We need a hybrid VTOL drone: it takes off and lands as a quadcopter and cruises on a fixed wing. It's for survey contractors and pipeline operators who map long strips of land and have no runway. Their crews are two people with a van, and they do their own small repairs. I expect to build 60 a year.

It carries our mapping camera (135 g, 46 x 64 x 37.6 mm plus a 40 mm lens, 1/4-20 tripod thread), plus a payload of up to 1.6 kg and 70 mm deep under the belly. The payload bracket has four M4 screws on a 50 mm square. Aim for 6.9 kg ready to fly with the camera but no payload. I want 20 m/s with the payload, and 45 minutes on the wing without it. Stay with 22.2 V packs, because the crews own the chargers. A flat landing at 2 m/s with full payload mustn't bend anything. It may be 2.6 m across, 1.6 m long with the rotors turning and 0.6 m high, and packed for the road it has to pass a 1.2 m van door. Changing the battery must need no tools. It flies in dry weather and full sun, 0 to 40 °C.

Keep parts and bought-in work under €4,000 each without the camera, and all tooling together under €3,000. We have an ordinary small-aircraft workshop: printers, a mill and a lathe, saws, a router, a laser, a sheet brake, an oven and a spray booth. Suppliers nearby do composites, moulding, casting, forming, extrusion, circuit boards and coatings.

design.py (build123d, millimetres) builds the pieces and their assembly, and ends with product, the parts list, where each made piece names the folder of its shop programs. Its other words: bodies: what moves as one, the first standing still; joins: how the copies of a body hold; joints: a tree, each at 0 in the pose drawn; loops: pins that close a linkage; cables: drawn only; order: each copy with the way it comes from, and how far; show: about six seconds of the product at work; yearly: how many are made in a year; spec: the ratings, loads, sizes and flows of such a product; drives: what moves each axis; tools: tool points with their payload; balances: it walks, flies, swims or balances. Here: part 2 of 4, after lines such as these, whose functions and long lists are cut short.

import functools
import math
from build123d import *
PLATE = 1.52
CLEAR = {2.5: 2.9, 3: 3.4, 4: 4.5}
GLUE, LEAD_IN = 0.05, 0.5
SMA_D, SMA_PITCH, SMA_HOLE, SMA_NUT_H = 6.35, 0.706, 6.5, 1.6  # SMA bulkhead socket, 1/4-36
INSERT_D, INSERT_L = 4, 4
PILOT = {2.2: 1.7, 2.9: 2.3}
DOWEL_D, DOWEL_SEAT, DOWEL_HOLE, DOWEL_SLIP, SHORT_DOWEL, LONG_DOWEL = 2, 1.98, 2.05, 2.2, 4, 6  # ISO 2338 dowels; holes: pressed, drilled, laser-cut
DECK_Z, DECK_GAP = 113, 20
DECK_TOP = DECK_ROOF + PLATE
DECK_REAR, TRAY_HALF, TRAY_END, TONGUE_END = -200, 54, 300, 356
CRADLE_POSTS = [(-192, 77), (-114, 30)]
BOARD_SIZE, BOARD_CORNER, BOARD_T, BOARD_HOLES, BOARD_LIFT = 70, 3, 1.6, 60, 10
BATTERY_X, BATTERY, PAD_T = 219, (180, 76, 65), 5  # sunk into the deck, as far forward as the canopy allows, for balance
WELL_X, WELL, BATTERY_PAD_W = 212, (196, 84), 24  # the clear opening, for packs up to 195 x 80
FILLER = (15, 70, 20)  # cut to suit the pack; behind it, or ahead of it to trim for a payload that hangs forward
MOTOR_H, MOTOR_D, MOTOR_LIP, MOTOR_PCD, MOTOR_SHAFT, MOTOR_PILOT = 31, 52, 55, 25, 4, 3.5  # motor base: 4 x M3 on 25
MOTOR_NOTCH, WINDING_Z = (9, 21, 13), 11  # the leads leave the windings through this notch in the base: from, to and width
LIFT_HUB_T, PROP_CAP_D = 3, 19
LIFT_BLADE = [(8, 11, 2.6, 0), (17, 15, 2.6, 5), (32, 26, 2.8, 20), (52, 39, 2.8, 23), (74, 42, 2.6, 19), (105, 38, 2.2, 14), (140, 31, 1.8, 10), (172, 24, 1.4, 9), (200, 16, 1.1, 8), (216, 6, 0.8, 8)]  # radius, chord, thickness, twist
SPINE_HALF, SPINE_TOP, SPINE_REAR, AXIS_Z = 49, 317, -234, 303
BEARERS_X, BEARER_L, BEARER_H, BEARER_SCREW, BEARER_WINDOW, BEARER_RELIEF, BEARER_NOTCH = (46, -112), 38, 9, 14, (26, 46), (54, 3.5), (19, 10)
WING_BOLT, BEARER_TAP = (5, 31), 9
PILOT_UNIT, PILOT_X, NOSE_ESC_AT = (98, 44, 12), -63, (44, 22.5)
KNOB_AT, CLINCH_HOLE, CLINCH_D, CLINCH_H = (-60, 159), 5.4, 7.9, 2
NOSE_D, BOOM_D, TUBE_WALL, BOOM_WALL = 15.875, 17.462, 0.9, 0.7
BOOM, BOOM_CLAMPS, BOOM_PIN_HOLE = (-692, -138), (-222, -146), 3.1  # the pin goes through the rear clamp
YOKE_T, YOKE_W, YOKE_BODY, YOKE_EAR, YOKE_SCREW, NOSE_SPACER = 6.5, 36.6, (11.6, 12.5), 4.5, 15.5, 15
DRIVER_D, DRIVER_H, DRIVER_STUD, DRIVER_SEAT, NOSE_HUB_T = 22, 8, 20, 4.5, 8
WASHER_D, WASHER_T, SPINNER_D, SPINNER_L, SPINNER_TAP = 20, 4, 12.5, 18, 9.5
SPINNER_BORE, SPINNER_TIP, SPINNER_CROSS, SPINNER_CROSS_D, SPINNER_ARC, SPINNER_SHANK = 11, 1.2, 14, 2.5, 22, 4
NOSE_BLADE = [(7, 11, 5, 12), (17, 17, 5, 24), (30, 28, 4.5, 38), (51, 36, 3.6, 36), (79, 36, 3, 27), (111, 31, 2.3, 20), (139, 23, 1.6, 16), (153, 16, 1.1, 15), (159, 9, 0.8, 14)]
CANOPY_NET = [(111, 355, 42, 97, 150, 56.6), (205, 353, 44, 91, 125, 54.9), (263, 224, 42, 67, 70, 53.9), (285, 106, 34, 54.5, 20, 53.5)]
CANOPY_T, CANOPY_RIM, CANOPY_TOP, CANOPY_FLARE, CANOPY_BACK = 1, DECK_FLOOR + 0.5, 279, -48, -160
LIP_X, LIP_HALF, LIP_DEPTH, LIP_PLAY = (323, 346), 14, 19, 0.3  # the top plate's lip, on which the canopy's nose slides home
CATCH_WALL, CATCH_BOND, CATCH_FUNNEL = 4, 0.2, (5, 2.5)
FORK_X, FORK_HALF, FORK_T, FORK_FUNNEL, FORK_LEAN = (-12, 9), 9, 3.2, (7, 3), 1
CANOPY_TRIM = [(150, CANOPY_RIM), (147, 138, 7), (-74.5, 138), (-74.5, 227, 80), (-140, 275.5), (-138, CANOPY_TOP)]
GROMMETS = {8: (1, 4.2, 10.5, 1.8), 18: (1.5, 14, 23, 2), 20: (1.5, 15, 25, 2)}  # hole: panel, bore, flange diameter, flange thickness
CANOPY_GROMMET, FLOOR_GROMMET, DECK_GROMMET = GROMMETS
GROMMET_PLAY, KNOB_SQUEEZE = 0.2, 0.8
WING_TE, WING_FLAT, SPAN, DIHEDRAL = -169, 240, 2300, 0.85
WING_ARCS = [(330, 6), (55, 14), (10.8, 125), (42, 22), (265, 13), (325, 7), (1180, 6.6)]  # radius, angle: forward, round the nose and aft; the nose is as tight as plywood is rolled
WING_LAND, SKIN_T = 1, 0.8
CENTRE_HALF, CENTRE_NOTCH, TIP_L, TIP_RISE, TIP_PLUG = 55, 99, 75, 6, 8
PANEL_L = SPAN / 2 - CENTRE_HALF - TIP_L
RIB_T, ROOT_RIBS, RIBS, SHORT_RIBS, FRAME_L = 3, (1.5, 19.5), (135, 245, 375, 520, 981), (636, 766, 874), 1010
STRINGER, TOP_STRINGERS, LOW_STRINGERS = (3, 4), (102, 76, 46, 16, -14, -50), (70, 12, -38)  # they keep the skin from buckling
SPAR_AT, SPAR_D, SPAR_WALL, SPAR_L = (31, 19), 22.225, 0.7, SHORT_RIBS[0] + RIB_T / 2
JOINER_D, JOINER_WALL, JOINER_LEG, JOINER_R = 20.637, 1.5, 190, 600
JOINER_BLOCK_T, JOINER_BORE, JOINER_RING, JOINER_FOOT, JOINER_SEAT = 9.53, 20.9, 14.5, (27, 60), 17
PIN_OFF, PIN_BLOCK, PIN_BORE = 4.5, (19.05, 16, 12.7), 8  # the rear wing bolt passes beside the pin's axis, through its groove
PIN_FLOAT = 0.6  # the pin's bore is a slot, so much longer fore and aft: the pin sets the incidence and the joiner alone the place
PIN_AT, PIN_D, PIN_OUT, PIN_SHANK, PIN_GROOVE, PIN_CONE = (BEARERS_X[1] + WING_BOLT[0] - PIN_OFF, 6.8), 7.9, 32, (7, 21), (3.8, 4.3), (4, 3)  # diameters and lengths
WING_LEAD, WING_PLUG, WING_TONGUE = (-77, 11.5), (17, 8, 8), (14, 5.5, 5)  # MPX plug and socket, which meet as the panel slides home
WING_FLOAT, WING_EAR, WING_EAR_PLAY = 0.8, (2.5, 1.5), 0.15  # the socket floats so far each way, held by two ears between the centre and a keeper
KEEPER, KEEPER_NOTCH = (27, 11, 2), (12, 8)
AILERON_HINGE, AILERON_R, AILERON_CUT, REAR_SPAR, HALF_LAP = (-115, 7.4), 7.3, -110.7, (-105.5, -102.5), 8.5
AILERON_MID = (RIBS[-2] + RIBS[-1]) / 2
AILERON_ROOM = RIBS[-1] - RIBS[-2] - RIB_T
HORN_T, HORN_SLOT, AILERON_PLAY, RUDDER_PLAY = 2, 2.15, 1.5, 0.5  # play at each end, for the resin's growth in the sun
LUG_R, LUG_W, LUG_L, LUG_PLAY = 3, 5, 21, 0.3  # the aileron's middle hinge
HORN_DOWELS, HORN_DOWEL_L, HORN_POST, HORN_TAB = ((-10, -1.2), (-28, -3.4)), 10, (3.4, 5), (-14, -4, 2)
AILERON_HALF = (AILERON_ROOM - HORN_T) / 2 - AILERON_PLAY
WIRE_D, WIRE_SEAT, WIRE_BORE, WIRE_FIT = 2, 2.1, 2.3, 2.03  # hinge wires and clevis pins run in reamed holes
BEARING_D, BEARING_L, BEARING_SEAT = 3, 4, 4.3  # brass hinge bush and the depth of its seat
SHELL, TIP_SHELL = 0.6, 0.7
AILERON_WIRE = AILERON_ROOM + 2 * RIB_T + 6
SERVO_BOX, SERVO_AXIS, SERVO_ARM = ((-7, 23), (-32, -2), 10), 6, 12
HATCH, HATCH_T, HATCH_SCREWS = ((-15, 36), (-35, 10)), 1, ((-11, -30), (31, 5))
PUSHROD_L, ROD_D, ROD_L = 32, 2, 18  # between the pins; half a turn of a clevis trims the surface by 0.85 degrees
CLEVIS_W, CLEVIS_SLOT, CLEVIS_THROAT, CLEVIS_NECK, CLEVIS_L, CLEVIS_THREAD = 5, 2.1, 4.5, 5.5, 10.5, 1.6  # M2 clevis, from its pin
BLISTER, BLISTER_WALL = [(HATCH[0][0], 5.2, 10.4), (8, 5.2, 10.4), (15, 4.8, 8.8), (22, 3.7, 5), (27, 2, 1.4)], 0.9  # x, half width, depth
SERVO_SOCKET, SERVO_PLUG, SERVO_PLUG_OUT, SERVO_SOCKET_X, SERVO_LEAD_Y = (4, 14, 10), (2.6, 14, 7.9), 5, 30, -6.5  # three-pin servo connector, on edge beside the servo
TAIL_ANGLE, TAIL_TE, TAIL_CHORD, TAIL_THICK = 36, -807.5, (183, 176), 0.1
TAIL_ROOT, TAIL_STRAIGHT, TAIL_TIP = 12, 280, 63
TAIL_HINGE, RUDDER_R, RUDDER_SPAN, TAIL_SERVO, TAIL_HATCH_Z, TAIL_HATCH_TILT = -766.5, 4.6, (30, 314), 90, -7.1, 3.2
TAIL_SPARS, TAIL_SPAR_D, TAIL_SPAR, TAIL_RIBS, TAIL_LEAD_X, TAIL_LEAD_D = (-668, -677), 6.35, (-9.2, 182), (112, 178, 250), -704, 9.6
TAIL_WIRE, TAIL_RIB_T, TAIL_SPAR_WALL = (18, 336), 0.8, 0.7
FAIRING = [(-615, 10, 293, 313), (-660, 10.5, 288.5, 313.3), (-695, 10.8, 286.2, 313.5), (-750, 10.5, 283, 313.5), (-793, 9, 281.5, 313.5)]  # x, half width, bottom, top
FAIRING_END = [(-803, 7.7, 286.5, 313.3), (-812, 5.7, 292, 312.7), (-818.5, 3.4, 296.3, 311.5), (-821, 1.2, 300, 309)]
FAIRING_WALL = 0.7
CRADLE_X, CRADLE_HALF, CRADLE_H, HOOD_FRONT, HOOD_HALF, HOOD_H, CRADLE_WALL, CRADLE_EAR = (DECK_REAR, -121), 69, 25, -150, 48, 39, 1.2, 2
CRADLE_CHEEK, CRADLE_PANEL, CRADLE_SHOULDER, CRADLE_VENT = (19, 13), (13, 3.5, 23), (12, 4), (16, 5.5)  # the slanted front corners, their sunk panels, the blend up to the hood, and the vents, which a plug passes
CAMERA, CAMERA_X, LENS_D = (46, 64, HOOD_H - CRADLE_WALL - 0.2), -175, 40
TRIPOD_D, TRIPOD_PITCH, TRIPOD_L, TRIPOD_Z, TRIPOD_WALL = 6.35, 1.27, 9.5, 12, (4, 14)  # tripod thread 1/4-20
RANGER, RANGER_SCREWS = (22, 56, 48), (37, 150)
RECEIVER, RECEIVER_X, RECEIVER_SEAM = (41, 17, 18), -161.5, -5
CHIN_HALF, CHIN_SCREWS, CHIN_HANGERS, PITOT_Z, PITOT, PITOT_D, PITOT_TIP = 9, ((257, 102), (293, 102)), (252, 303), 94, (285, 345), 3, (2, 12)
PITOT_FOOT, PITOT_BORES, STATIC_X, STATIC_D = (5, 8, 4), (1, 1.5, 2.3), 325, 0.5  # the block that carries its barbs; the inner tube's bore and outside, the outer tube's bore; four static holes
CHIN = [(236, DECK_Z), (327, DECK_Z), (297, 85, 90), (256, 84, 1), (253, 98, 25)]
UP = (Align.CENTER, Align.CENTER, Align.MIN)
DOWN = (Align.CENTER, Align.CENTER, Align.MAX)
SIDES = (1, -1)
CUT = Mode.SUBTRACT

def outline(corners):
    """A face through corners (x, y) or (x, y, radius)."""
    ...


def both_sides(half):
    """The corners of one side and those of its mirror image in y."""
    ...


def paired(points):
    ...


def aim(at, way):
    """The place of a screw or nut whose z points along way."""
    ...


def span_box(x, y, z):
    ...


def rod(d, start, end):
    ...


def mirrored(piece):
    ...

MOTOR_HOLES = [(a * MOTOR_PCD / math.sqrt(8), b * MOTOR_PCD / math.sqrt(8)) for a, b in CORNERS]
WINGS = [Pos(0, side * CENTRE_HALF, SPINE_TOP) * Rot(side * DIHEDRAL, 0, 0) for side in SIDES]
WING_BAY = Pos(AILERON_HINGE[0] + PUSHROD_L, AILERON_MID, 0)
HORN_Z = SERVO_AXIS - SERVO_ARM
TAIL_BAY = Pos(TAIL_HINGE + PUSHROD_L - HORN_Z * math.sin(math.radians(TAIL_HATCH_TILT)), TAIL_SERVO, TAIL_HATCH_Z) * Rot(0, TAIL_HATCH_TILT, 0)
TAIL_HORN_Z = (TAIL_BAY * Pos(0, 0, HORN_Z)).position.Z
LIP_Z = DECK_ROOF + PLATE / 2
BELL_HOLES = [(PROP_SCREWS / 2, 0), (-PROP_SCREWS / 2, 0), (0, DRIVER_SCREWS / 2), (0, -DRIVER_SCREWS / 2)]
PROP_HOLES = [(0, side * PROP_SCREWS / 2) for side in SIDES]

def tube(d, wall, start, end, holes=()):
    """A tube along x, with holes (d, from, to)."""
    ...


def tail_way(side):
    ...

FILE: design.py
def make_spinner_nut():
    with BuildPart() as part:
        with BuildSketch(Plane.XZ):
            with BuildLine():
                Polyline((SPINNER_TIP, SPINNER_L), (0, SPINNER_L), (0, 0), (SPINNER_D / 2, 0), (SPINNER_D / 2, SPINNER_SHANK))
                RadiusArc((SPINNER_D / 2, SPINNER_SHANK), (SPINNER_TIP, SPINNER_L), -SPINNER_ARC)
            make_face()
        revolve(axis=Axis.Z)
        add(rod(6, (0, 0, 0), (0, 0, SPINNER_TAP)), mode=CUT)
        add(rod(5, (0, 0, 0), (0, 0, SPINNER_BORE)), mode=CUT)
        add(rod(SPINNER_CROSS_D, (-SPINNER_D, 0, SPINNER_CROSS), (SPINNER_D, 0, SPINNER_CROSS)), mode=CUT)  # for a tommy bar
    return part.part


# ---------------------------------------------------------------- canopy, cradle, chin
def bezier(points, t):
    n = len(points) - 1
    return [sum(math.comb(n, k) * t**k * (1 - t) ** (n - k) * p[i] for k, p in enumerate(points)) for i in range(len(points[0]))]


def canopy_point(u, t):
    """t rises from rim to top; u runs aft: 0 to 1 the crown, to 2 the cheek, to 3 the waist, to 4 the flat side."""
    z, nose, crown, half, wide, rear = bezier(CANOPY_NET, t)
    run, cheek, waist = nose - wide, half - crown, wide - CANOPY_FLARE
    shoulder = (nose - 0.1 * run, 1.05 * crown)
    curves = [[(nose, 0), (nose, 0.5 * crown), (nose - 0.03 * run, 0.85 * crown), shoulder],
              [shoulder, (shoulder[0] - run * cheek / 250, shoulder[1] + 0.57 * cheek), (wide + 0.42 * run, half), (wide, half)],
              [(wide, half), (wide - 0.85 * waist, half), (CANOPY_FLARE + 0.12 * waist, rear), (CANOPY_FLARE, rear)],
              [(CANOPY_FLARE, rear), (CANOPY_BACK, rear)]]
    k = min(int(u), 3)
    return Vector(*bezier(curves[k], u - k), z)


def waterline(t, inset):
    points = []
    for u in (0, 0.3, 0.6, 0.9, 1.1, 1.3, 1.5, 1.7, 1.9, 2.1, 2.3, 2.5, 2.7, 2.85, 3, 3.08, 3.2, 3.5, 4):
        point = canopy_point(u, t)
        out = (canopy_point(u + 1e-4, t) - point).cross(canopy_point(u, t + 1e-4) - point).normalized()
        points.append(point - Vector(out.X, out.Y if u else 0, 0) * inset / (out.X**2 + out.Y**2))
    edge = Edge.make_spline([*(Vector(p.X, -p.Y, p.Z) for p in points[:0:-1]), *points], parameters=CANOPY_KNOTS)
    return Face(Wire([edge, Edge.make_line(edge @ 1, edge @ 0)]))


CANOPY_STEPS = [0, 18, 36, 52, 67, 88, 113, 143, 176, 220, 275, 313, 338, 352, 364, 373, 386, 420, 476]
CANOPY_KNOTS = [*(-s for s in CANOPY_STEPS[:0:-1]), *CANOPY_STEPS]


@functools.cache
def canopy_hull(inset):
    with BuildPart() as part:
        loft([waterline(k / 8, inset) for k in range(9)])
    return part.part


def canopy_side():
    return outline([(400, CANOPY_RIM), *CANOPY_TRIM, (400, CANOPY_TOP)])


def make_canopy():
    with BuildPart() as part:
        add(canopy_hull(0))
        add(canopy_hull(CANOPY_T), mode=CUT)
        with BuildSketch(Plane.XZ):
            add(canopy_side())
            with Locations(KNOB_AT):
                Circle((CANOPY_GROMMET + GROMMET_PLAY) / 2, mode=CUT)
        extrude(amount=120, both=True, mode=Mode.INTERSECT)
    return part.part


def make_canopy_catch():
    """Bonded into the canopy's nose; its pocket takes the top plate's lip. The plate's middle is z = 0."""
    mouth, half, high = LIP_X[1] - LIP_DEPTH, LIP_HALF + LIP_PLAY, PLATE / 2 + LIP_PLAY
    wide = half + CATCH_WALL

    def bonded(y, z):
        inside = canopy_hull(CANOPY_T).intersect(Edge.make_line((mouth, y, LIP_Z + z), (TONGUE_END, y, LIP_Z + z)))
        return max(corner.X for corner in inside.vertices()) - CATCH_BOND, y

    with BuildPart() as part:
        for z in (-high - CATCH_WALL, 0, high + CATCH_WALL):
            with BuildSketch(Plane.XY.offset(z)):
                with BuildLine():
                    front = ThreePointArc(*(bonded(y, z) for y in (-wide, 0, wide)))
                    Polyline(front @ 1, (mouth, wide), (mouth, -wide), front @ 0)
                make_face()
        loft()
        with BuildSketch(Plane.XZ):
            add(outline(both_sides([(mouth, high + CATCH_FUNNEL[1]), (mouth + CATCH_FUNNEL[0], high), (LIP_X[1] + 1, high)])))
        extrude(amount=half, both=True, mode=CUT)
    return part.part


def make_canopy_fork():
    """Bonded inside the canopy, on z = 0. It rides onto a clinch nut, which is the canopy's rest and end stop and lines up the knob."""
    (mouth, front), half, (_, _, flange, thick) = FORK_X, CLINCH_D / 2 + 0.1, GROMMETS[CANOPY_GROMMET]
    with BuildPart() as part:
        with BuildSketch():
            add(outline(both_sides([(mouth, FORK_HALF, 0.5), (front, FORK_HALF, 4)])))
            add(outline(both_sides([(mouth, half + FORK_FUNNEL[1]), (mouth + FORK_FUNNEL[0], half), (0, half)])), mode=CUT)
            Circle(half, mode=CUT)
        extrude(amount=-FORK_T)
        Cylinder(flange / 2 + 0.2, thick, align=DOWN, mode=CUT)
    return part.part


def make_camera_cradle():
    """It stands on z = 0."""
    (rear, front), wall, (back, inward), (panel, sill, lintel), (spread, rise) = CRADLE_X, CRADLE_WALL, CRADLE_CHEEK, CRADLE_PANEL, CRADLE_SHOULDER
    with BuildPart() as part:
        extrude(outline(both_sides([(rear, CRADLE_HALF, 3), (front - back, CRADLE_HALF, 4), (front, CRADLE_HALF - inward, 4)])), amount=CRADLE_H)
        for out, z in ((1, CRADLE_H), (0, CRADLE_H + rise)):
            with BuildSketch(Plane.XY.offset(z)), Locations((rear, 0)):
                Rectangle(HOOD_FRONT - rear + out * rise, 2 * (HOOD_HALF + out * spread), align=(Align.MIN, Align.CENTER))
        loft()
        with BuildSketch(Plane.YZ.offset(rear)):
            add(outline([(-HOOD_HALF, 0), (HOOD_HALF, 0), (HOOD_HALF, HOOD_H - 8), (HOOD_HALF - 5, HOOD_H, 2), (5 - HOOD_HALF, HOOD_H, 2), (-HOOD_HALF, HOOD_H - 8)]))
        extrude(amount=HOOD_FRONT - rear)
        extrude(outline(both_sides([(rear + wall, CRADLE_HALF - wall, 1.5), (front - back - 2.5, CRADLE_HALF - wall, 2.5), (front - wall, CRADLE_HALF - inward - 2.1, 2.5)])), amount=CRADLE_H - wall, mode=CUT)
        for side in SIDES:
            with BuildSketch(Plane((front - back / 2, side * (CRADLE_HALF - inward / 2), 0), x_dir=(inward, side * back, 0), z_dir=(side * back, -inward, 0))):
                add(outline([(0, sill), (0, lintel), (-wall, lintel - wall), (-wall, sill + 2 * wall)]))
            extrude(amount=panel / 2, both=True, mode=CUT)
        with Locations((CAMERA_X, 0, 0)):
            Box(CAMERA[0] + 0.6, 2 * HOOD_HALF - 10 - 2 * wall, HOOD_H - wall, align=UP, mode=CUT)
        with BuildSketch(Plane.YZ.offset(CAMERA_X + CAMERA[0] / 2)):  # the camera is screwed to this wall, through the middle vent
            Rectangle(TRIPOD_WALL[1], CRADLE_H, align=(Align.CENTER, Align.MIN))
            with Locations((0, TRIPOD_Z)):
                Circle(TRIPOD_D / 2 + 0.2, mode=CUT)
        extrude(amount=TRIPOD_WALL[0])
        for side in SIDES:  # cheeks that locate the camera
            with Locations(((rear + HOOD_FRONT) / 2, side * (CAMERA[1] / 2 + 0.2 + wall / 2), 8)):
                Box(HOOD_FRONT - rear, wall, HOOD_H - 9, align=UP)
            add(rod(6, (rear + 1, side * RANGER_SCREWS[0], RANGER_SCREWS[1] - DECK_TOP), (rear + 7, side * RANGER_SCREWS[0], RANGER_SCREWS[1] - DECK_TOP)))
            add(rod(PILOT[2.2], (rear, side * RANGER_SCREWS[0], RANGER_SCREWS[1] - DECK_TOP), (rear + 7, side * RANGER_SCREWS[0], RANGER_SCREWS[1] - DECK_TOP)), mode=CUT)
            with BuildSketch(Plane.XZ.offset(-side * CRADLE_HALF)), Locations((RECEIVER_X, 0)):  # open to the rim, it drops over the receiver's lead
                SlotCenterToCenter(RECEIVER[2], CRADLE_VENT[1], rotation=90)
            extrude(amount=wall, both=True, mode=CUT)
        with BuildSketch():
            (ax, ay), (bx, by) = CRADLE_POSTS
            for side in SIDES:
                add(outline([(ax - 5, side * (CRADLE_HALF - 1)), (ax + 5, side * (CRADLE_HALF - 1)), (ax + 5, side * (ay + 5), 4), (ax - 5, side * (ay + 5), 4)]))
                add(outline([(front - 1, side * (by - 5)), (bx + 5, side * (by - 5), 4), (bx + 5, side * (by + 5), 4), (front - 1, side * (by + 5))]))
            with Locations(*paired(CRADLE_POSTS)):
                Circle(CLEAR[3] / 2, mode=CUT)
        extrude(amount=CRADLE_EAR)
        with BuildSketch(Plane.YZ.offset(front)):
            with Locations((0, 11)), GridLocations(9, 0, 5, 1):
                SlotOverall(*CRADLE_VENT, rotation=90)
        extrude(amount=-wall, mode=CUT)
    return part.part


def make_chin_plate():
    """x as on the aircraft, y its height."""
    with BuildPart() as part:
        with BuildSketch():
            add(outline(CHIN))
            with Locations(*CHIN_SCREWS):
                Circle(1.6, mode=CUT)
            with Locations((304, 105)):
                RectangleRounded(4.5, 6.5, 0.8, mode=CUT)
            with Locations((264, 107)):
                Circle(1.5, mode=CUT)
        extrude(amount=PLATE)
    return part.part


def make_chin_block():
    """The pitot tube goes in from behind, up to its foot; the hoses are pushed on through the open sides, before the plates go on."""
    long, wide, high = PITOT_FOOT
    seat, low, top = PITOT[0] + long, PITOT_Z - high / 2 - 0.5, PITOT_Z + high / 2 + 0.5
    with BuildPart() as part:
        with BuildSketch(Plane.XZ):
            add(outline([(240, DECK_Z), (321, DECK_Z), (295, 89, 30), (258, 87, 1), (254, 99, 10)]))
            add(outline([(262, DECK_Z), (282, DECK_Z), (282, top + 3, 2), (seat, top), (seat, low), (262, low - 1, 2)]), mode=CUT)  # room for the hoses
        extrude(amount=CHIN_HALF, both=True)
        for x, z in CHIN_SCREWS:
            add(rod(PILOT[2.9], (x, -CHIN_HALF, z), (x, CHIN_HALF, z)), mode=CUT)
        with Locations(*((x, 0, DECK_Z) for x in CHIN_HANGERS)):
            Hole(PILOT[2.9] / 2, 8.7)
        add(rod(PITOT_D + 0.2, (PITOT[0], 0, PITOT_Z), (PITOT[1], 0, PITOT_Z)), mode=CUT)
        add(span_box((CHIN[0][0], PITOT[0]), (-wide / 2 - 0.5, wide / 2 + 0.5), (low, top)), mode=CUT)
    return part.part


def foam_pad(length, width, thick=PAD_T):
    with BuildPart() as part:
        with BuildSketch():
            RectangleRounded(length, width, 4)
        extrude(amount=thick)
    return part.part


def make_battery_filler():
    return foam_pad(*reversed(FILLER))


def make_battery_pad():
    return foam_pad(BATTERY[0] - 4, BATTERY_PAD_W)


def make_autopilot_pad():
    return foam_pad(PILOT_UNIT[0] - 4, PILOT_UNIT[1] - 4)


def make_power_board():
    with BuildPart() as part:
        with BuildSketch():
            RectangleRounded(BOARD_SIZE, BOARD_SIZE, BOARD_CORNER)
            with GridLocations(BOARD_HOLES, BOARD_HOLES, 2, 2):
                Circle(1.6, mode=CUT)
        extrude(amount=BOARD_T)
    return part.part


# ---------------------------------------------------------------- wing
def wing_line(inset):
    """The aerofoil in x and height, from the trailing edge underneath to the trailing edge on top."""
    edges = [Edge.make_line((WING_TE, inset), (WING_TE + WING_FLAT, inset))]
    for k, (radius, angle) in enumerate(WING_ARCS, 1):
        start, way = edges[-1] @ 1, edges[-1] % 1
        centre = start + way.rotate(Axis.Z, 90) * (radius - inset)
        arc = Edge.make_three_point_arc(*(centre + (start - centre).rotate(Axis.Z, angle * part) for part in (0, 0.5, 1)))
        end, way = arc @ 1, arc % 1
        edges += [arc, Edge.make_line(end, end + way * (WING_LAND if k < len(WING_ARCS) else (WING_TE - end.X) / way.X))]
    return edges


@functools.cache
def wing_face(inset, rear=WING_TE):
    """The aerofoil, inset all round, ahead of rear."""
    ahead = Pos(rear + 200, 0) * Face.make_rect(400, 200)
    line = Wire([e for edge in wing_line(inset) if edge.bounding_box().max.X > rear for e in edge.intersect(ahead).edges()])
    face = Face(Wire([*line.edges(), Edge.make_line(line @ 1, line @ 0)]))
    return face if face.normal_at().Z > 0 else -face


def hatch_plan(gap=0.0):
    (x0, x1), (y0, y1) = HATCH
    return outline([(x0 - gap, y0 - gap, 4 + gap), (x1 + gap, y0 - gap, 4 + gap), (x1 + gap, y1 + gap, 4 + gap), (x0 - gap, y1 + gap, 4 + gap)])


def make_port_wing_skin():
    """y runs out from the root."""
    outer, inner = Wire(wing_line(0)), Wire(wing_line(SKIN_T))
    with BuildPart() as part:
        with BuildSketch(Plane.XZ):
            add(Face(Wire([*outer.edges(), *inner.edges(), Edge.make_line(outer @ 0, inner @ 0), Edge.make_line(outer @ 1, inner @ 1)])))
        extrude(amount=PANEL_L, dir=(0, 1, 0))
        add(span_box((WING_TE, AILERON_CUT), (AILERON_MID - AILERON_ROOM / 2, AILERON_MID + AILERON_ROOM / 2), (0, 40)), mode=CUT)
        extrude(WING_BAY * hatch_plan(0.3), amount=SKIN_T, mode=CUT)
    return part.part


def make_starboard_wing_skin():
    return mirrored(make_port_wing_skin())

@functools.cache
def stringer_seats():
    """Where the stringers meet the skin, in x and height; each one's y points inward."""
    line, seats = Wire(wing_line(SKIN_T + GLUE)), []
    for row, pick in ((TOP_STRINGERS, max), (LOW_STRINGERS, min)):
        for x in row:
            at = Vector(pick(line.intersect(Edge.make_line((x, -1), (x, 50))).vertices(), key=lambda corner: corner.Y))
            along = line.tangent_at(at)
            seats.append(Pos(at) * Rot(0, 0, math.degrees(math.atan2(along.Y, along.X))))
    return seats


def make_stringer():
    with BuildPart() as part:
        Box(*STRINGER, FRAME_L, align=(Align.CENTER, Align.MIN, Align.CENTER))
    return part.part


def rib(rear, openings):
    """Notched for the stringers, and halved from above for the rear spar."""
    with BuildPart() as part:
        with BuildSketch():
            add(wing_face(SKIN_T + GLUE, rear))
            with Locations(SPAR_AT):
                Circle(SPAR_D / 2 + GLUE, mode=CUT)
            with Locations(*stringer_seats()):
                Rectangle(STRINGER[0] + 2 * GLUE, 2 * (STRINGER[1] + GLUE), mode=CUT)
            with Locations((sum(REAR_SPAR) / 2, HALF_LAP)):
                Rectangle(RIB_T + 2 * GLUE, 20, align=(Align.CENTER, Align.MIN), mode=CUT)
            add(outline([(49, 8, 5), (49, 30.5, 5), (80, 28.5, 40), (112, 21, 5), (112, 9.5, 5)]), mode=CUT)
            add(outline([(13, 8, 5), (13, 28.5, 5), (-62, 17.5, 4), (-62, 8, 4)]), mode=CUT)
            add(openings, mode=CUT)
        extrude(amount=RIB_T / 2, both=True)
    return part.part


def disc(at, d):
    return Pos(*at) * Face(Wire.make_circle(d / 2))


def make_root_rib():
    return rib(WING_TE + 9, [disc(PIN_AT, PIN_SHANK[0] + 2 * GLUE), Pos(*WING_LEAD) * Face.make_rect(WING_PLUG[0] + 2 * GLUE, WING_PLUG[2] + 2 * GLUE)])


def make_wing_rib():
    return rib(WING_TE + 9, [disc(WING_LEAD, 12), disc(AILERON_HINGE, WIRE_SEAT)])


def make_short_rib():
    return rib(REAR_SPAR[0], [disc(WING_LEAD, 12)])


def make_wing_spar():
    return tube(SPAR_D, SPAR_WALL, 0, SPAR_L)


def make_rear_spar():
    """A comb that sets the ribs' stations and twist: x runs out from the root, y is the height."""
    low, high = SKIN_T + GLUE, max(corner.Y for corner in wing_face(SKIN_T + GLUE, REAR_SPAR[0]).vertices() if corner.X < REAR_SPAR[1])
    with BuildPart() as part:
        with BuildSketch():
            with Locations((FRAME_L / 2, (low + high) / 2)):
                Rectangle(FRAME_L, high - low)
            with Locations(*((y, 0) for y in ROOT_RIBS + RIBS + SHORT_RIBS)):
                Rectangle(RIB_T + 2 * GLUE, 2 * (HALF_LAP + GLUE), mode=CUT)
            with Locations((AILERON_MID, AILERON_HINGE[1])):
                Rectangle(HORN_SLOT, LUG_W + HORN_SLOT - HORN_T, mode=CUT)
        extrude(amount=RIB_T / 2, both=True)
    return part.part


def make_hinge_lug():
    """The aileron's middle hinge, which is the origin. It passes through the rear spar up to its shoulder, and carries the servo bay."""
    shoulder = REAR_SPAR[0] - AILERON_HINGE[0]
    with BuildPart() as part:
        with BuildSketch():
            Circle(LUG_R)
            Rectangle(LUG_L, LUG_W, align=(Align.MIN, Align.CENTER))
            with Locations((shoulder, 0)):
                Rectangle(HORN_T, LUG_W + 4, align=(Align.MAX, Align.CENTER))
            Circle(WIRE_FIT / 2, mode=CUT)
        extrude(amount=HORN_T / 2, both=True)
    return part.part


def joiner_ends():
    """The ends of the joiner and the point where its legs' axes meet, in x, y and z."""
    end, slope = (WINGS[0] * Pos(0, JOINER_LEG - CENTRE_HALF, SPAR_AT[1])).position, math.tan(math.radians(DIHEDRAL))
    return [(SPAR_AT[0], -end.Y, end.Z), (SPAR_AT[0], 0, end.Z - end.Y * slope), (SPAR_AT[0], end.Y, end.Z)]


def make_wing_joiner():
    with BuildPart() as part:
        with BuildLine() as path:
            FilletPolyline(*joiner_ends(), radius=JOINER_R)
        with BuildSketch(Plane(origin=path.line @ 0, z_dir=path.line % 0)):
            Circle(JOINER_D / 2)
            Circle(JOINER_D / 2 - JOINER_WALL, mode=CUT)
        sweep()
        chamfer([end.outer_wire().edge() for end in part.faces().filter_by(GeomType.PLANE)], LEAD_IN)
    return part.part


def height_at_bolts(z):
    """The height over the bearers, at the wing bolts, of a line that runs along a panel at z."""
    return round(z - (CENTRE_HALF - WING_BOLT[1]) * math.tan(math.radians(DIHEDRAL)), 2)


FRONT_BOLT_X, REAR_BOLT_X = (x + WING_BOLT[0] for x in BEARERS_X)


def make_joiner_block():
    """Carries the wing's lift from the joiner to a front bolt; x as on the aircraft, y up from the bearer."""
    heel, toe = JOINER_FOOT
    with BuildPart() as part:
        with BuildSketch():
            add(outline([(heel, 0), (toe, 0), (toe, 3, 2), (FRONT_BOLT_X + 5, JOINER_SEAT, 1), (heel, JOINER_SEAT)]))
            with Locations((SPAR_AT[0], height_at_bolts(SPAR_AT[1]))):
                Circle(JOINER_RING)
                Circle(JOINER_BORE / 2, mode=CUT)
        extrude(amount=JOINER_BLOCK_T / 2, both=True)
        add(rod(CLEAR[4], (FRONT_BOLT_X, 0, 0), (FRONT_BOLT_X, JOINER_SEAT, 0)), mode=CUT)
    return part.part


PIN_WAY = Pos(0, 0, height_at_bolts(PIN_AT[1])) * Rot(DIHEDRAL - 90, 0, 0)  # z along the pin block's bore, outward
PIN_GROOVE_Z = WING_BOLT[1] - CENTRE_HALF


def pin_slot(out=0.0):
    with BuildSketch(mode=Mode.PRIVATE) as sketch:
        SlotCenterToCenter(2 * PIN_FLOAT, PIN_BORE + 2 * out)
    return sketch.sketch


PIN_MOUTH = PIN_WAY * Pos(0, 0, PIN_BLOCK[1] / 2 + 0.1)


def make_pin_block():
    """Takes an incidence pin and a rear bolt; it has a bolt hole for each side of the aircraft, and stands on z = 0."""
    with BuildPart() as part:
        Box(*PIN_BLOCK, align=UP)
        extrude(PIN_MOUTH * pin_slot(), amount=2 * PIN_BLOCK[1], both=True, mode=CUT)
        extrude(PIN_MOUTH * pin_slot(2 * LEAD_IN), amount=-2 * LEAD_IN, taper=45, mode=CUT)
        extrude(PIN_MOUTH * pin_slot(2 * LEAD_IN), amount=1, mode=CUT)
        with GridLocations(2 * PIN_OFF, 0, 2, 1):
            Hole(CLEAR[4] / 2)
    return part.part


def pin_profile():
    """Radius and place along the span, from the tip out to the end of the shank; the shoulder lies on the root rib at 0."""
    r, (tip, cone), (floor, width), (shank, length) = PIN_D / 2, PIN_CONE, PIN_GROOVE, PIN_SHANK
    near, far = PIN_GROOVE_Z - width / 2, PIN_GROOVE_Z + width / 2
    return [(tip / 2, -PIN_OUT), (r, cone - PIN_OUT), (r, near), (floor / 2, near), (floor / 2, far), (r, far), (r, 0), (shank / 2, 0), (shank / 2, length - LEAD_IN), (shank / 2 - LEAD_IN, length)]


def make_incidence_pin():
    """The rear wing bolt locks it by its groove, however it is turned."""
    with BuildPart() as part:
        with BuildSketch(Plane.XZ):
            add(outline([(0, -PIN_OUT), *pin_profile(), (0, PIN_SHANK[1])]))
        revolve(axis=Axis.Z)
    return part.part


KEEPER_Y, KEEPER_TOP = -WING_PLUG[1] - WING_EAR_PLAY, WING_PLUG[2] / 2 + WING_FLOAT  # from the socket's mouth and axis


def socket_room():
    """Where the wing socket floats, and the slot from below for its keeper; the socket's mouth is y = 0."""
    (wide, long, _), (ear, thick), heights = WING_PLUG, WING_EAR, (-KEEPER_TOP, KEEPER_TOP)
    half, slot = wide / 2 + WING_FLOAT, KEEPER[0] / 2 + 0.1
    with BuildPart(mode=Mode.PRIVATE) as part:
        add(span_box((-half, half), (-long, 1), heights))
        add(span_box((-half - ear, half + ear), (-2 * long, thick - long + WING_EAR_PLAY), heights))
        add(span_box((-slot, slot), (KEEPER_Y - KEEPER[2] - 0.2, KEEPER_Y), (-WING_LEAD[1], KEEPER_TOP)))
    return part.part


def make_socket_keeper():
    """Slides up behind the wing socket, astride its lead; its top edge is y = 0."""
    with BuildPart() as part:
        with BuildSketch():
            RectangleRounded(*KEEPER[:2], 1, align=(Align.CENTER, Align.MAX))
            RectangleRounded(KEEPER_NOTCH[0], 2 * KEEPER_NOTCH[1], 2, mode=CUT)
        extrude(amount=KEEPER[2])
    return part.part


def make_wing_centre():
    """A fairing, open underneath, that stays on the spine; the bolts bear on the metal blocks inside it. It lies on z = 0."""
    wall, end, web, down, x, high = 0.8, 1.8, 1, Pos(0, 0, -SPINE_TOP), SPAR_AT[0], 50
    stop, pin_stop, slot = WING_BOLT[1] + JOINER_BLOCK_T / 2 + 0.1, WING_BOLT[1] + PIN_BLOCK[1] / 2 + 0.1, JOINER_D + 0.2
    boss, lead = KEEPER[2] + 1.4 - KEEPER_Y, Vector(WING_LEAD[0], 0, WING_LEAD[1])
    with BuildPart() as part:
        extrude(Plane.XZ * wing_face(0), amount=CENTRE_HALF, both=True)
        extrude(outline(both_sides([(140, CENTRE_HALF + 8), (CENTRE_NOTCH, CENTRE_HALF - 14, 12)])), amount=high, mode=CUT)
        with BuildPart(mode=CUT):
            extrude(Plane.XZ * Pos(0, -wall) * wing_face(0, WING_TE + 10), amount=CENTRE_HALF - end, both=True)
            add(span_box((CENTRE_NOTCH - wall, 200), (-100, 100), (-5, high)), mode=CUT)
            with Locations(*paired([((x - JOINER_RING + JOINER_FOOT[1]) / 2 - 2, stop + end / 2)])):
                Box(JOINER_FOOT[1] - x + JOINER_RING + 4, end, 2 * high, mode=CUT)
            with Locations(*paired([(PIN_AT[0], WING_BOLT[1] + web)])):
                Box(PIN_BLOCK[0] + 2 * web + 0.2, PIN_BLOCK[1] + 0.2, 2 * high, mode=CUT)
            with Locations(*((lead.X, y, lead.Z) for _, y in paired([(0, CENTRE_HALF - boss / 2)]))):
                Box(KEEPER[0] + 2 * web + 0.6, boss, 2 * (KEEPER_TOP + web) + 0.4, mode=CUT)
        for wing, side in zip(WINGS, SIDES):
            place, across = down * wing, sorted((side, -side * (CENTRE_HALF - 10)))
            add(place * span_box((-200, 200), sorted((-0.1 * side, 9 * side)), (-5, 60)), mode=CUT)
            add(place * rod(slot, (x, across[0], SPAR_AT[1]), (x, across[1], SPAR_AT[1])), mode=CUT)
            add(place * span_box((x - slot / 2, x + slot / 2), across, (-5, SPAR_AT[1])), mode=CUT)
            add(place * rod(PIN_D + 2, (PIN_AT[0], across[0], PIN_AT[1]), (PIN_AT[0], across[1], PIN_AT[1])), mode=CUT)
            add(place * Pos(lead) * Rot(0, 0, 90 - side * 90) * socket_room(), mode=CUT)
            add(span_box((PIN_AT[0] - PIN_BLOCK[0] / 2 - 0.1, PIN_AT[0] + PIN_BLOCK[0] / 2 + 0.1), sorted((side * 10, side * pin_stop)), (0, PIN_BLOCK[2] + 0.1)), mode=CUT)
        with Locations(*((at, y, PIN_BLOCK[2]) for at, y in paired([(FRONT_BOLT_X, WING_BOLT[1]), (REAR_BOLT_X, WING_BOLT[1])]))):
            Cylinder(4, high, align=UP, mode=CUT)
    return part.part


def fitted(shape, x, z, y):
    """An aerofoil from the trailing edge x[0] to the nose x[1] and from z[0] to z[1], at the station y."""
    under, over = (Edge.make_bezier(*(Vector(x[0] + (x[1] - x[0]) * u, y, z[0] + (z[1] - z[0]) * v) for u, v in side)) for side in shape)
    return Face(Wire([under, over, Edge.make_line(over @ 1, under @ 0)]))


# control points of the underside and the top, in a unit square
PLAIN_SHAPE = ([(0, 0.47), (0.667, -0.36), (1, 0.07), (1, 0.5)], [(1, 0.5), (1, 0.93), (0.667, 1.36), (0, 0.53)])
WING_SHAPE = ([(0, 0), (1.109, 0), (0.566, 0.017), (1.023, -0.072), (0.975, 0.074), (1, 0.217), (1, 0.385)],
              [(1, 0.385), (1, 0.739), (0.943, 1.147), (0.509, 1.067), (0.788, 0.913), (0.516, 1.158), (0, 0.044)])
TIP_STEPS = [math.radians(a) for a in range(0, 85, 12)]


def make_port_wing_tip():
    """A quarter ellipse in plan; its plug goes into the skin at y = 0."""
    chord, high, _ = wing_face(0).bounding_box().size

    def station(turn, wall):
        size, rise = math.cos(turn), TIP_RISE * (1 - math.cos(turn))
        return fitted(WING_SHAPE, (WING_TE + 6 * wall, WING_TE + chord * size - wall * (1 + 3 * math.tan(turn))), (rise + wall, rise + max(high * size, 4) - wall / size), TIP_L * math.sin(turn))

    with BuildPart() as part:
        loft([station(turn, 0) for turn in TIP_STEPS])
        extrude(Plane.XZ * wing_face(SKIN_T + GLUE, WING_TE + 9), amount=TIP_PLUG, dir=(0, -1, 0))
        with BuildPart(mode=CUT):
            loft([station(turn, TIP_SHELL) for turn in TIP_STEPS[:7]])
            add(span_box((-200, 200), (-1, 1), (-5, 50)), mode=CUT)
        extrude(Plane.XZ.offset(-2) * wing_face(SKIN_T + 1.1, WING_TE + 20), amount=TIP_PLUG + 2, dir=(0, -1, 0), mode=CUT)
    return part.part


def make_starboard_wing_tip():
    return mirrored(make_port_wing_tip())


def flap_section(radius, tail, wall=0.0):
    """A round nose about the hinge at the origin, and a wedge to the trailing edge (x, lower, upper)."""
    x, low, high = tail
    back = wall * 7
    with BuildSketch(mode=Mode.PRIVATE) as sketch:
        with BuildLine():
            nose = CenterArc((0, 0), radius - wall, -90, 190 if low < -1 else 180)
            drop = (nose @ 1).Y - high
            Polyline(nose @ 1, (x + back, high - wall + back * drop / -x), (x + back, low + wall + back * ((nose @ 0).Y - wall - low) / -x), nose @ 0)
        make_face()
    return sketch.sketch


def hollow_flap(radius, tail, length):
    """Along z, centred: a shell with a web and a sleeve for the hinge wire, and a seat for a bush at each end."""
    ends = [aim((0, 0, way * length / 2), (0, 0, way)) for way in SIDES]
    with BuildPart() as part:
        with BuildSketch():
            add(flap_section(radius, tail))
            with BuildSketch(mode=CUT):
                add(flap_section(radius, tail, SHELL))
                Rectangle(SHELL, 3 * radius, mode=CUT)
                Circle(WIRE_BORE / 2 + SHELL, mode=CUT)
        extrude(amount=length / 2, both=True)
        with Locations(*ends):
            Cylinder(BEARING_D / 2 + GLUE + SHELL, BEARING_SEAT + SHELL, align=DOWN)
            Cylinder(BEARING_D / 2 + GLUE, BEARING_SEAT, align=DOWN, mode=CUT)
        Hole(WIRE_BORE / 2)
    return part.part


def make_hinge_bush():
    with BuildPart() as part:
        Cylinder(BEARING_D / 2, BEARING_L, align=UP)
        Hole(WIRE_FIT / 2)
    return part.part


AILERON_TAIL = (WING_TE - AILERON_HINGE[0], 0.1 - AILERON_HINGE[1], 1.7 - AILERON_HINGE[1])


def horn_face(radius, pin):
    """The lug under a control surface, for the clevis pin at (0, pin)."""
    with BuildSketch(mode=Mode.PRIVATE) as sketch:
        add(outline([(-1.5, 1 - radius), (-14, 1 - radius if radius > 5 else 2 - radius), (-14, -radius), (-2.2, pin - 1.7), (2.6, pin + 1)]))
        with Locations((0, pin)):
            Circle(2.8)
            Circle(WIRE_FIT / 2, mode=CUT)
    return sketch.sketch


def lug_room():
    """Where the middle hinge's lug swings in the aileron's nose."""
    with BuildSketch(mode=Mode.PRIVATE) as sketch:
        Circle(LUG_R + LUG_PLAY)
        with Locations((AILERON_R - 0.5, 0)):
            Rectangle(2 * AILERON_R, 2 * AILERON_R + 0.2)
    return sketch.sketch


def make_aileron_half():
    """Alike at both ends: posts for the horn's dowels, and a nose that stands back from the lug."""
    with BuildPart() as part:
        add(hollow_flap(AILERON_R, AILERON_TAIL, AILERON_HALF))
        for way in SIDES:
            end = Plane.XY.offset(way * AILERON_HALF / 2)
            with BuildSketch(end):
                with Locations(*HORN_DOWELS):
                    Rectangle(HORN_POST[0], 4 * AILERON_R)
                add(flap_section(AILERON_R, AILERON_TAIL), mode=Mode.INTERSECT)
                with Locations(*HORN_DOWELS):
                    Circle(WIRE_SEAT / 2, mode=CUT)
            extrude(amount=-way * HORN_POST[1])
            extrude(end * lug_room(), amount=LUG_PLAY, both=True, mode=CUT)
    return part.part


def make_aileron_horn():
    with BuildPart() as part:
        with BuildSketch():
            add(flap_section(AILERON_R, AILERON_TAIL))
            add(horn_face(AILERON_R, HORN_Z - AILERON_HINGE[1]))
            add(lug_room(), mode=CUT)
            with Locations(*HORN_DOWELS):
                Circle(DOWEL_HOLE / 2, mode=CUT)
        extrude(amount=HORN_T / 2, both=True)
    return part.part


def wire(length):
    with BuildPart() as part:
        Cylinder(WIRE_D / 2, length)
    return part.part


def make_aileron_wire():
    return wire(AILERON_WIRE)


def make_tail_wire():
    return wire(TAIL_WIRE[1] - TAIL_WIRE[0])


def servo_nest(base=SKIN_T + GLUE):
    """The ledge under a hatch, the walls round the servo and two screw bosses; z = 0 is the outside."""
    (x0, x1), (y0, y1), high = SERVO_BOX
    with BuildPart(mode=Mode.PRIVATE) as part:
        extrude(Pos(0, 0, base) * hatch_plan(3), amount=HATCH_T + 1.2 - base)
        add(span_box((x0 - 2.4, x1 + 1.4), (y0 - 1.4, 3.4), (HATCH_T, HATCH_T + high + 1.3)))
        with Locations(*((x, y, HATCH_T) for x, y in HATCH_SCREWS)):
            Cylinder(2.8, 7, align=UP)
    return part.part


def servo_room():
    (x0, x1), (y0, y1), high = SERVO_BOX
    with BuildPart(mode=Mode.PRIVATE) as part:
        extrude(Pos(0, 0, -3) * hatch_plan(0.3), amount=3 + HATCH_T)
        add(span_box((x0 - 0.15, x1 + 0.15), (y0 - 0.15, y1 + 0.15), (0, HATCH_T + high + 0.1)))
        add(span_box((x0 - 1, 8), (y1, 2), (0, HATCH_T + high + 0.1)))
        add(span_box((x1, SERVO_SOCKET_X), (SERVO_LEAD_Y - 2.5, SERVO_LEAD_Y + 2.5), (0, SERVO_AXIS + 2.5)))  # way for the lead
        add(span_box((SERVO_SOCKET_X - SERVO_SOCKET[0], SERVO_SOCKET_X + SERVO_SOCKET[0] / 2 + 1), (y0 - 0.15, y1), (0, HATCH_T + high + 0.3)))
        with Locations(*HATCH_SCREWS):
            Cylinder(PILOT[2.2] / 2, 7.2, align=UP)
    return part.part


def make_port_servo_bay():
    """A block at its rear takes the hinge lug."""
    spar, half, lug_z = REAR_SPAR[1] + 0.1 - WING_BAY.position.X, (LUG_W + HORN_SLOT - HORN_T) / 2, AILERON_HINGE[1]
    with BuildPart() as part:
        add(servo_nest())
        add(span_box((spar, SERVO_BOX[0][0] - 2), (-3, 3), (SKIN_T + GLUE, HATCH_T + SERVO_BOX[2] + 1.3)))
        add(span_box((spar, LUG_L - PUSHROD_L + 0.2), (-HORN_SLOT / 2, HORN_SLOT / 2), (lug_z - half, lug_z + half)), mode=CUT)
        add(servo_room(), mode=CUT)
    return part.part


def make_starboard_servo_bay():
    return mirrored(make_port_servo_bay())


def make_servo_hatch():
    with BuildPart() as part:
        with BuildSketch():
            add(hatch_plan())
            RectangleRounded(15, 3, 1, mode=CUT)
            with Locations(*HATCH_SCREWS):
                Circle(1.2, mode=CUT)
        extrude(amount=HATCH_T / 2, both=True)
    return part.part


def make_pushrod_fairing():
    """The blister over servo arm and clevis, open aft; it hangs from the hatch at z = 0."""
    def section(x, half, depth):
        return Plane.YZ.offset(x) * outline([(-half, 0), (-half, -depth, 0.6 * min(half, depth)), (half, -depth, 0.6 * min(half, depth)), (half, 0)])

    with BuildPart() as part:
        for rows, wall, mode in ((BLISTER, 0, Mode.ADD), (BLISTER[:-1], BLISTER_WALL, CUT)):
            sections = [section(x, half - wall, depth - wall * (1 + k / 10)) for k, (x, half, depth) in enumerate(rows)]
            loft(sections[:2], mode=mode)
            loft(sections[1:], mode=mode)
    return part.part


# ---------------------------------------------------------------- tail
def tail_station(y, wall=0.0, turn=0.0):
    chord = (TAIL_CHORD[0] + (TAIL_CHORD[1] - TAIL_CHORD[0]) * y / TAIL_STRAIGHT) * math.cos(turn)
    half = max(chord * TAIL_THICK / 2, 1.5) - wall
    return fitted(PLAIN_SHAPE, (TAIL_TE + 6 * wall, TAIL_TE + chord - wall * (2.3 + 3 * math.tan(turn))), (-half, half), y + TAIL_TIP * math.sin(turn))


def tail_body(root, wall, steps):
    with BuildPart(mode=Mode.PRIVATE) as part:
        loft([tail_station(root, wall), tail_station(TAIL_STRAIGHT, wall)], ruled=True)
        loft([tail_station(TAIL_STRAIGHT, wall, turn) for turn in TIP_STEPS[:steps]])
    return part.part


@functools.cache
def make_port_tail_panel():
    """y runs out from the boom's axis."""
    start, end = RUDDER_SPAN[0] - RUDDER_PLAY, RUDDER_SPAN[1] + RUDDER_PLAY
    with BuildPart() as part:
        add(tail_body(TAIL_ROOT, 0, len(TIP_STEPS)))
        add(span_box((TAIL_TE - 1, TAIL_HINGE + 2), (start, end), (-20, 20)), mode=CUT)
        add(rod(2 * RUDDER_R + 0.8, (TAIL_HINGE, start, 0), (TAIL_HINGE, end, 0)), mode=CUT)
        add(rod(WIRE_SEAT, (TAIL_HINGE, TAIL_WIRE[0] - 1, 0), (TAIL_HINGE, 400, 0)), mode=CUT)
        with BuildPart(mode=CUT):
            add(tail_body(TAIL_ROOT + 1, SHELL, 6))
            add(span_box((TAIL_TE, TAIL_HINGE + RUDDER_R + 1.1), (start - 1, end + 1), (-20, 20)), mode=CUT)
            add(span_box((TAIL_TE, TAIL_TE + 8), (0, 400), (-20, 20)), mode=CUT)
            add(span_box((TAIL_HINGE - 2, TAIL_HINGE + 2), (TAIL_WIRE[0] - 2, end + 7), (-20, 20)), mode=CUT)  # webs and a sleeve for the hinge wire
            add(rod(WIRE_SEAT + 1.5, (TAIL_HINGE, end, 0), (TAIL_HINGE, 400, 0)), mode=CUT)
            add(TAIL_BAY * servo_nest(-3), mode=CUT)
            for y in TAIL_RIBS:
                add(span_box((TAIL_TE, 0), (y - TAIL_RIB_T / 2, y + TAIL_RIB_T / 2), (-20, 20)), mode=CUT)
            for x, d in (*((x, TAIL_SPAR_D + 0.1) for x in TAIL_SPARS), (TAIL_LEAD_X, TAIL_LEAD_D)):
                add(rod(d, (x, 0, 0), (x, TAIL_RIBS[-1] + 2, 0)))
        add(TAIL_BAY * servo_room(), mode=CUT)
    return part.part


def make_starboard_tail_panel():
    return mirrored(make_port_tail_panel())


RUDDER_TAIL = (TAIL_TE - TAIL_HINGE, -0.55, 0.55)


def make_port_ruddervator():
    """The hinge is the y axis; a short solid rib has the slot for the horn."""
    rear, front, top = HORN_TAB
    with BuildPart() as part:
        add(Pos(0, sum(RUDDER_SPAN) / 2, 0) * Rot(90, 0, 0) * hollow_flap(RUDDER_R, RUDDER_TAIL, RUDDER_SPAN[1] - RUDDER_SPAN[0]))
        with BuildSketch(Plane.XZ.offset(-TAIL_SERVO)):
            with Locations(((rear + front) / 2, 0)):
                Rectangle(front - rear + 3, 3 * RUDDER_R)
            add(flap_section(RUDDER_R, RUDDER_TAIL), mode=Mode.INTERSECT)
        extrude(amount=HORN_T + 0.3, both=True)
        add(span_box((rear - 0.1, front + 0.1), (TAIL_SERVO - HORN_SLOT / 2, TAIL_SERVO + HORN_SLOT / 2), (-2 * RUDDER_R, top + 0.1)), mode=CUT)
    return part.part


def make_starboard_ruddervator():
    return mirrored(make_port_ruddervator())


def make_ruddervator_horn():
    rear, front, top = HORN_TAB
    with BuildPart() as part:
        with BuildSketch():
            add(horn_face(RUDDER_R, TAIL_HORN_Z))
            add(flap_section(RUDDER_R, RUDDER_TAIL), mode=CUT)
            with Locations(((rear + front) / 2, top)):
                Rectangle(front - rear, top + RUDDER_R, align=(Align.CENTER, Align.MAX))
        extrude(amount=HORN_T / 2, both=True)
    return part.part


def make_tail_spar():
    return tube(TAIL_SPAR_D, TAIL_SPAR_WALL, *TAIL_SPAR)


def make_tail_fairing():
    """The sleeve on the boom, with a keel and a seat for each panel; the servo leads cross its hollow. The boom's axis is x."""
    def sections(rows, wall):
        return [Plane.YZ.offset(x) * Pos(0, (low + high) / 2 - AXIS_Z) * Face(Wire([Edge.make_ellipse(half - wall, (high - low) / 2 - wall + 0.01)])) for x, half, low, high in rows]

    with BuildPart() as part:
        loft(sections(FAIRING, 0))
        loft(sections([FAIRING[-1], *FAIRING_END], 0))
        for side in SIDES:
            foot = fitted(PLAIN_SHAPE, (TAIL_TE + 2, TAIL_TE + TAIL_CHORD[0] + 2), (-7, 7), 3)
            loft([Rot(90 - side * (90 - TAIL_ANGLE), 0, 0) * face for face in (foot, tail_station(TAIL_ROOT))], ruled=True)
        loft(sections(FAIRING[2:], FAIRING_WALL), mode=CUT)
        loft(sections([FAIRING[-1], *FAIRING_END[:2]], 1.5 * FAIRING_WALL), mode=CUT)
        add(rod(BOOM_D + 0.15, (BOOM[0] - 0.1, 0, 0), (-600, 0, 0)), mode=CUT)
        add(rod(BOOM_D - 2 * BOOM_WALL, (FAIRING[2][0] - 2, 0, 0), (-600, 0, 0)), mode=CUT)
        for x, side in zip(TAIL_SPARS, SIDES):
            hollow = outline([(-785, -1.2, 1), (BOOM[0] - 4, -6, 1), (BOOM[0] - 4, 6, 1), (-785, 1.2, 1)])
            extrude(Rot(90 - side * (90 - TAIL_ANGLE), 0, 0) * Plane.XZ.offset(-TAIL_ROOT).location * hollow, amount=TAIL_ROOT - 2, dir=-tail_way(side), mode=CUT)
            add(rod(TAIL_SPAR_D + 0.1, Vector(x, 0, 0) + tail_way(side) * TAIL_SPAR[0], Vector(x, 0, 0) + tail_way(side) * 20), mode=CUT)  # the spar bears in both of the boom's walls
    return part.part


# ---------------------------------------------------------------- bought parts
def screw(d, length, head_d, head_h, key, button=False):
    with BuildPart() as part:
        with BuildSketch(Plane.XZ):
            crown = [(head_d / 2, 0.15 * head_h), (0.43 * head_d, 0.5 * head_h), (0.24 * head_d, head_h)] if button else [(head_d / 2, 0.9 * head_h), (0.45 * head_d, head_h)]
            add(outline([(0, -length), (0.39 * d, -length), (d / 2, 0.12 * d - length), (d / 2, 0), (head_d / 2, 0), *crown, (0, head_h)]))
        revolve(axis=Axis.Z)
        with BuildSketch(Plane.XY.offset(head_h)):
            RegularPolygon(key / 2, 6, major_radius=False)
        extrude(amount=-0.6 * head_h, mode=CUT)
    return part.part


@functools.cache
def make_button_screw(d, length):
    return screw(d, length, *{2.5: (4.7, 1.4, 1.5), 3: (5.7, 1.65, 2), 4: (7.6, 2.2, 2.5)}[d], button=True)


@functools.cache
def make_cap_screw(d, length):
    return screw(d, length, *{2.5: (4.5, 2.5, 2), 3: (5.5, 3, 2.5), 4: (7, 4, 3)}[d])


@functools.cache
def make_tapping_screw(d, length):
    head_d, head_h = {2.2: (4.2, 1.8), 2.9: (5.5, 2.4)}[d]
    with BuildPart() as part:
        with BuildSketch(Plane.XZ):
            add(outline([(0, -length), (0.2, -length), (d / 2, 0.8 * d - length), (d / 2, 0), (head_d / 2, 0), (head_d / 2, 0.55 * head_h), (head_d / 3, head_h), (0, head_h)]))
        revolve(axis=Axis.Z)
        with Locations((0, 0, head_h)):
            Box(0.5 * head_d, 0.5, 1, align=DOWN, mode=CUT)
            Box(0.5, 0.5 * head_d, 1, align=DOWN, mode=CUT)
    return part.part


def hexagon(flats, high, bore, collar=0.0):
    with BuildPart() as part:
        with BuildSketch():
            RegularPolygon(flats / 2, 6, major_radius=False)
        extrude(amount=high)
        if collar:
            Cylinder(0.47 * flats, collar, align=UP)
        Hole(bore / 2)
    return part.part


def make_tripod_screw():
    return screw(TRIPOD_D, TRIPOD_L, 11.1, 3.3, 3.97, button=True)


def make_nut():
    return hexagon(5.5, 2.4, 3)


def make_rod_nut():
    return hexagon(4, 1.6, ROD_D)


def make_lock_nut():
    return hexagon(5.5, 2.4, 3, 4)


def make_sma_nut():
    return hexagon(8, SMA_NUT_H, SMA_D)


def sleeve(d, bore, start, end):
    with BuildPart() as part:
        add(rod(d, (0, 0, start), (0, 0, end)))
        Hole(bore / 2)
    return part.part


def make_deck_post():
    return sleeve(6, 3, 0, DECK_GAP)


def make_board_post():
    return sleeve(6, 3, 0, BOARD_LIFT)


def make_nose_spacer():
    return sleeve(6, 3.2, 0, NOSE_SPACER)


def make_insert():
    return sleeve(INSERT_D, 3, -INSERT_L, 0)


def make_motor_bearing():
    return sleeve(11, MOTOR_SHAFT + 0.02, 0, 4)


def turned(points):
    """A solid of revolution about z through (radius, z)."""
    with BuildPart() as part:
        with BuildSketch(Plane.XZ):
            add(outline(points))
        revolve(axis=Axis.Z)
    return part.part


def dowel(length):
    r = DOWEL_D / 2
    return turned([(0, 0), (r - 0.2, 0), (r, 0.2), (r, length - 0.2), (r - 0.2, length), (0, length)])


def make_short_dowel():
    return dowel(SHORT_DOWEL)


def make_long_dowel():
    return dowel(LONG_DOWEL)


def make_horn_dowel():
    return dowel(HORN_DOWEL_L)


def make_pushrod():
    return turned([(0, 0), (ROD_D / 2, 0), (ROD_D / 2, 0.25 - ROD_L), (ROD_D / 2 - 0.25, -ROD_L), (0, -ROD_L)])


def make_clevis():
    """Its pin's axis is y, and its thread runs along x."""
    half = CLEVIS_W / 2
    with BuildPart() as part:
        with BuildSketch(Plane.XZ):
            Circle(half)
            Rectangle(CLEVIS_NECK, CLEVIS_W, align=(Align.MIN, Align.CENTER))
        extrude(amount=half, both=True)
        add(rod(2 * ROD_D, (CLEVIS_NECK, 0, 0), (CLEVIS_L, 0, 0)))
        Box(2 * CLEVIS_THROAT, CLEVIS_SLOT, CLEVIS_W, mode=CUT)
        add(rod(WIRE_FIT, (0, 0, 0), (0, half, 0)), mode=CUT)
        add(rod(CLEVIS_THREAD, (0, 0, 0), (0, -half, 0)), mode=CUT)
        add(rod(ROD_D, (CLEVIS_NECK, 0, 0), (CLEVIS_L, 0, 0)), mode=CUT)
    return part.part


def make_clevis_pin():
    """Its shoulder seats on the far cheek, so the fork isn't squeezed."""
    with BuildPart() as part:
        add(screw(CLEVIS_THREAD, CLEVIS_W, 3.4, 1.2, 1.3))
        Cylinder(ROD_D / 2, (CLEVIS_W + CLEVIS_SLOT) / 2, align=DOWN)
    return part.part

def make_clinch_nut():
    return turned([(2, -0.9), (CLINCH_HOLE / 2, -0.9), (CLINCH_HOLE / 2, 0), (CLINCH_D / 2, 0), (CLINCH_D / 2, CLINCH_H), (2, CLINCH_H)])


def grommet(hole):
    """The panel's outer face is z = 0."""
    panel, bore, flange, thick = GROMMETS[hole]
    with BuildPart() as part:
        with Locations((0, 0, thick / 2), (0, 0, -panel - thick / 2)):
            Cylinder(flange / 2, thick)
        fillet(part.edges(), 0.4 * thick)
        Cylinder(hole / 2, panel, align=DOWN)
        with Locations((0, 0, thick)):
            Cylinder(bore / 2, panel + 2 * thick, align=DOWN, mode=CUT)
        fillet(part.edges().filter_by(GeomType.CIRCLE).filter_by(lambda edge: abs(edge.radius - bore / 2) < 0.01), 0.2 * thick)
    return part.part


def make_canopy_grommet():
    return grommet(CANOPY_GROMMET)


def make_floor_grommet():
    return grommet(FLOOR_GROMMET)


def make_deck_grommet():
    return grommet(DECK_GROMMET)


def make_canopy_knob():
    with BuildPart() as part:
        add(turned([(0, -8), (2, -8), (2, 0), (5, 0), (5, 1.5), (8.5, 1.5, 0.5), (8.5, 7, 1.5), (0, 7)]))
        with PolarLocations(8.9, 16):
            Cylinder(0.8, 8, align=UP, mode=CUT)
    return part.part


def make_motor_base():
    with BuildPart() as part:
        add(turned([(3.5, 0), (16.5, 0), (25, 8), (25, 10), (23.3, 10), (23.3, 8.4), (16, 4.5), (7.5, 4.5), (7.5, 23), (5.5, 23), (5.5, 19), (4.5, 19), (4.5, 6), (5.5, 6), (5.5, 2), (3.5, 2)]))
        with BuildSketch():
            Circle(23)
            Circle(17, mode=CUT)
            with PolarLocations(20, 6, start_angle=30):
                Rectangle(10, 3.5, mode=CUT)
            near, far, wide = MOTOR_NOTCH
            with Locations((-(near + far) / 2, 0)):
                RectangleRounded(far - near, wide, 4)
        extrude(amount=9, mode=CUT)
        with Locations(*MOTOR_HOLES):
            Cylinder(1.5, 4.5, align=UP, mode=CUT)
    return part.part


def make_motor_stator():
    """24 wound teeth on a laminated ring."""
    with BuildPart() as part:
        add(turned([(7.5, 13), (12.5, 13), (12.5, 21), (7.5, 21)]))
        with BuildSketch(Plane.XY.offset(WINDING_Z)):
            with PolarLocations(17, 24):
                add(outline([(-4.8, -1.3), (4.6, -2.3), (4.6, 2.3), (-4.8, 1.3)]))
        extrude(amount=12)
        with BuildSketch(Plane.XY.offset(13)):
            with PolarLocations(22, 24):
                Rectangle(1.2, 5)
        extrude(amount=8)
    return part.part


def make_motor_bell():
    """The bell with its 22 magnets and its shaft."""
    r, lip, shaft = MOTOR_D / 2, MOTOR_LIP / 2, MOTOR_SHAFT / 2
    with BuildPart() as part:
        add(turned([(0, 0.8), (2.9, 0.8), (2.9, 1.9), (shaft, 1.9), (shaft, 23.1), (3, 23.1), (3, 24.5), (10, 24.5), (11, 28), (r - 1.3, 25.5), (r - 1.3, 10.5), (r, 10.5), (r, 24), (lip, 24), (lip, 27.5), (11, MOTOR_H),
                    (shaft, MOTOR_H), (shaft, MOTOR_H + MOTOR_PILOT), (0, MOTOR_H + MOTOR_PILOT)]))
        with BuildSketch(Plane.XY.offset(13)):
            with PolarLocations(24, 22):
                Rectangle(1.8, 5.2)
        extrude(amount=8)
        with BuildSketch(Plane.XY.offset(24)):
            Circle(22.5)
            Circle(12, mode=CUT)
            with PolarLocations(17, 10):
                Rectangle(14, 3, mode=CUT)
        extrude(amount=8, mode=CUT)
        with Locations(*((x, y, MOTOR_H) for x, y in BELL_HOLES)):
            Hole(1.5, 6)
    return part.part


def propeller(blade, hand, hub_t, holes):
    """Two blades along y, the hub's seat on z = 0; hand 1 turns anticlockwise seen from +z."""
    with BuildPart() as part:
        for turn in (0, 180):
            loft([Pos(0, 0, hub_t / 2) * Rot(0, 0, turn) * Rot(0, hand * twist, 0) * fitted(PLAIN_SHAPE, (hand * chord / 2, -hand * chord / 2), (-thick / 2, thick / 2), r) for r, chord, thick, twist in blade])
        Cylinder(10, hub_t, align=UP)
        for z, align in ((0, DOWN), (hub_t, UP)):
            with Locations((0, 0, z)):
                Cylinder(11.5, 5, align=align, mode=CUT)
        for x, y, d in holes:
            with Locations((x, y)):
                Hole(d / 2)
    return part.part


LIFT_HOLES = [(0, 0, MOTOR_SHAFT), *((x, y, 3.1) for x, y in PROP_HOLES)]


def make_ccw_propeller():
    return propeller(LIFT_BLADE, 1, LIFT_HUB_T, LIFT_HOLES)


def make_cw_propeller():
    return propeller(LIFT_BLADE, -1, LIFT_HUB_T, LIFT_HOLES)


def make_nose_propeller():
    return propeller(NOSE_BLADE, 1, NOSE_HUB_T, [(0, 0, 6.05)])
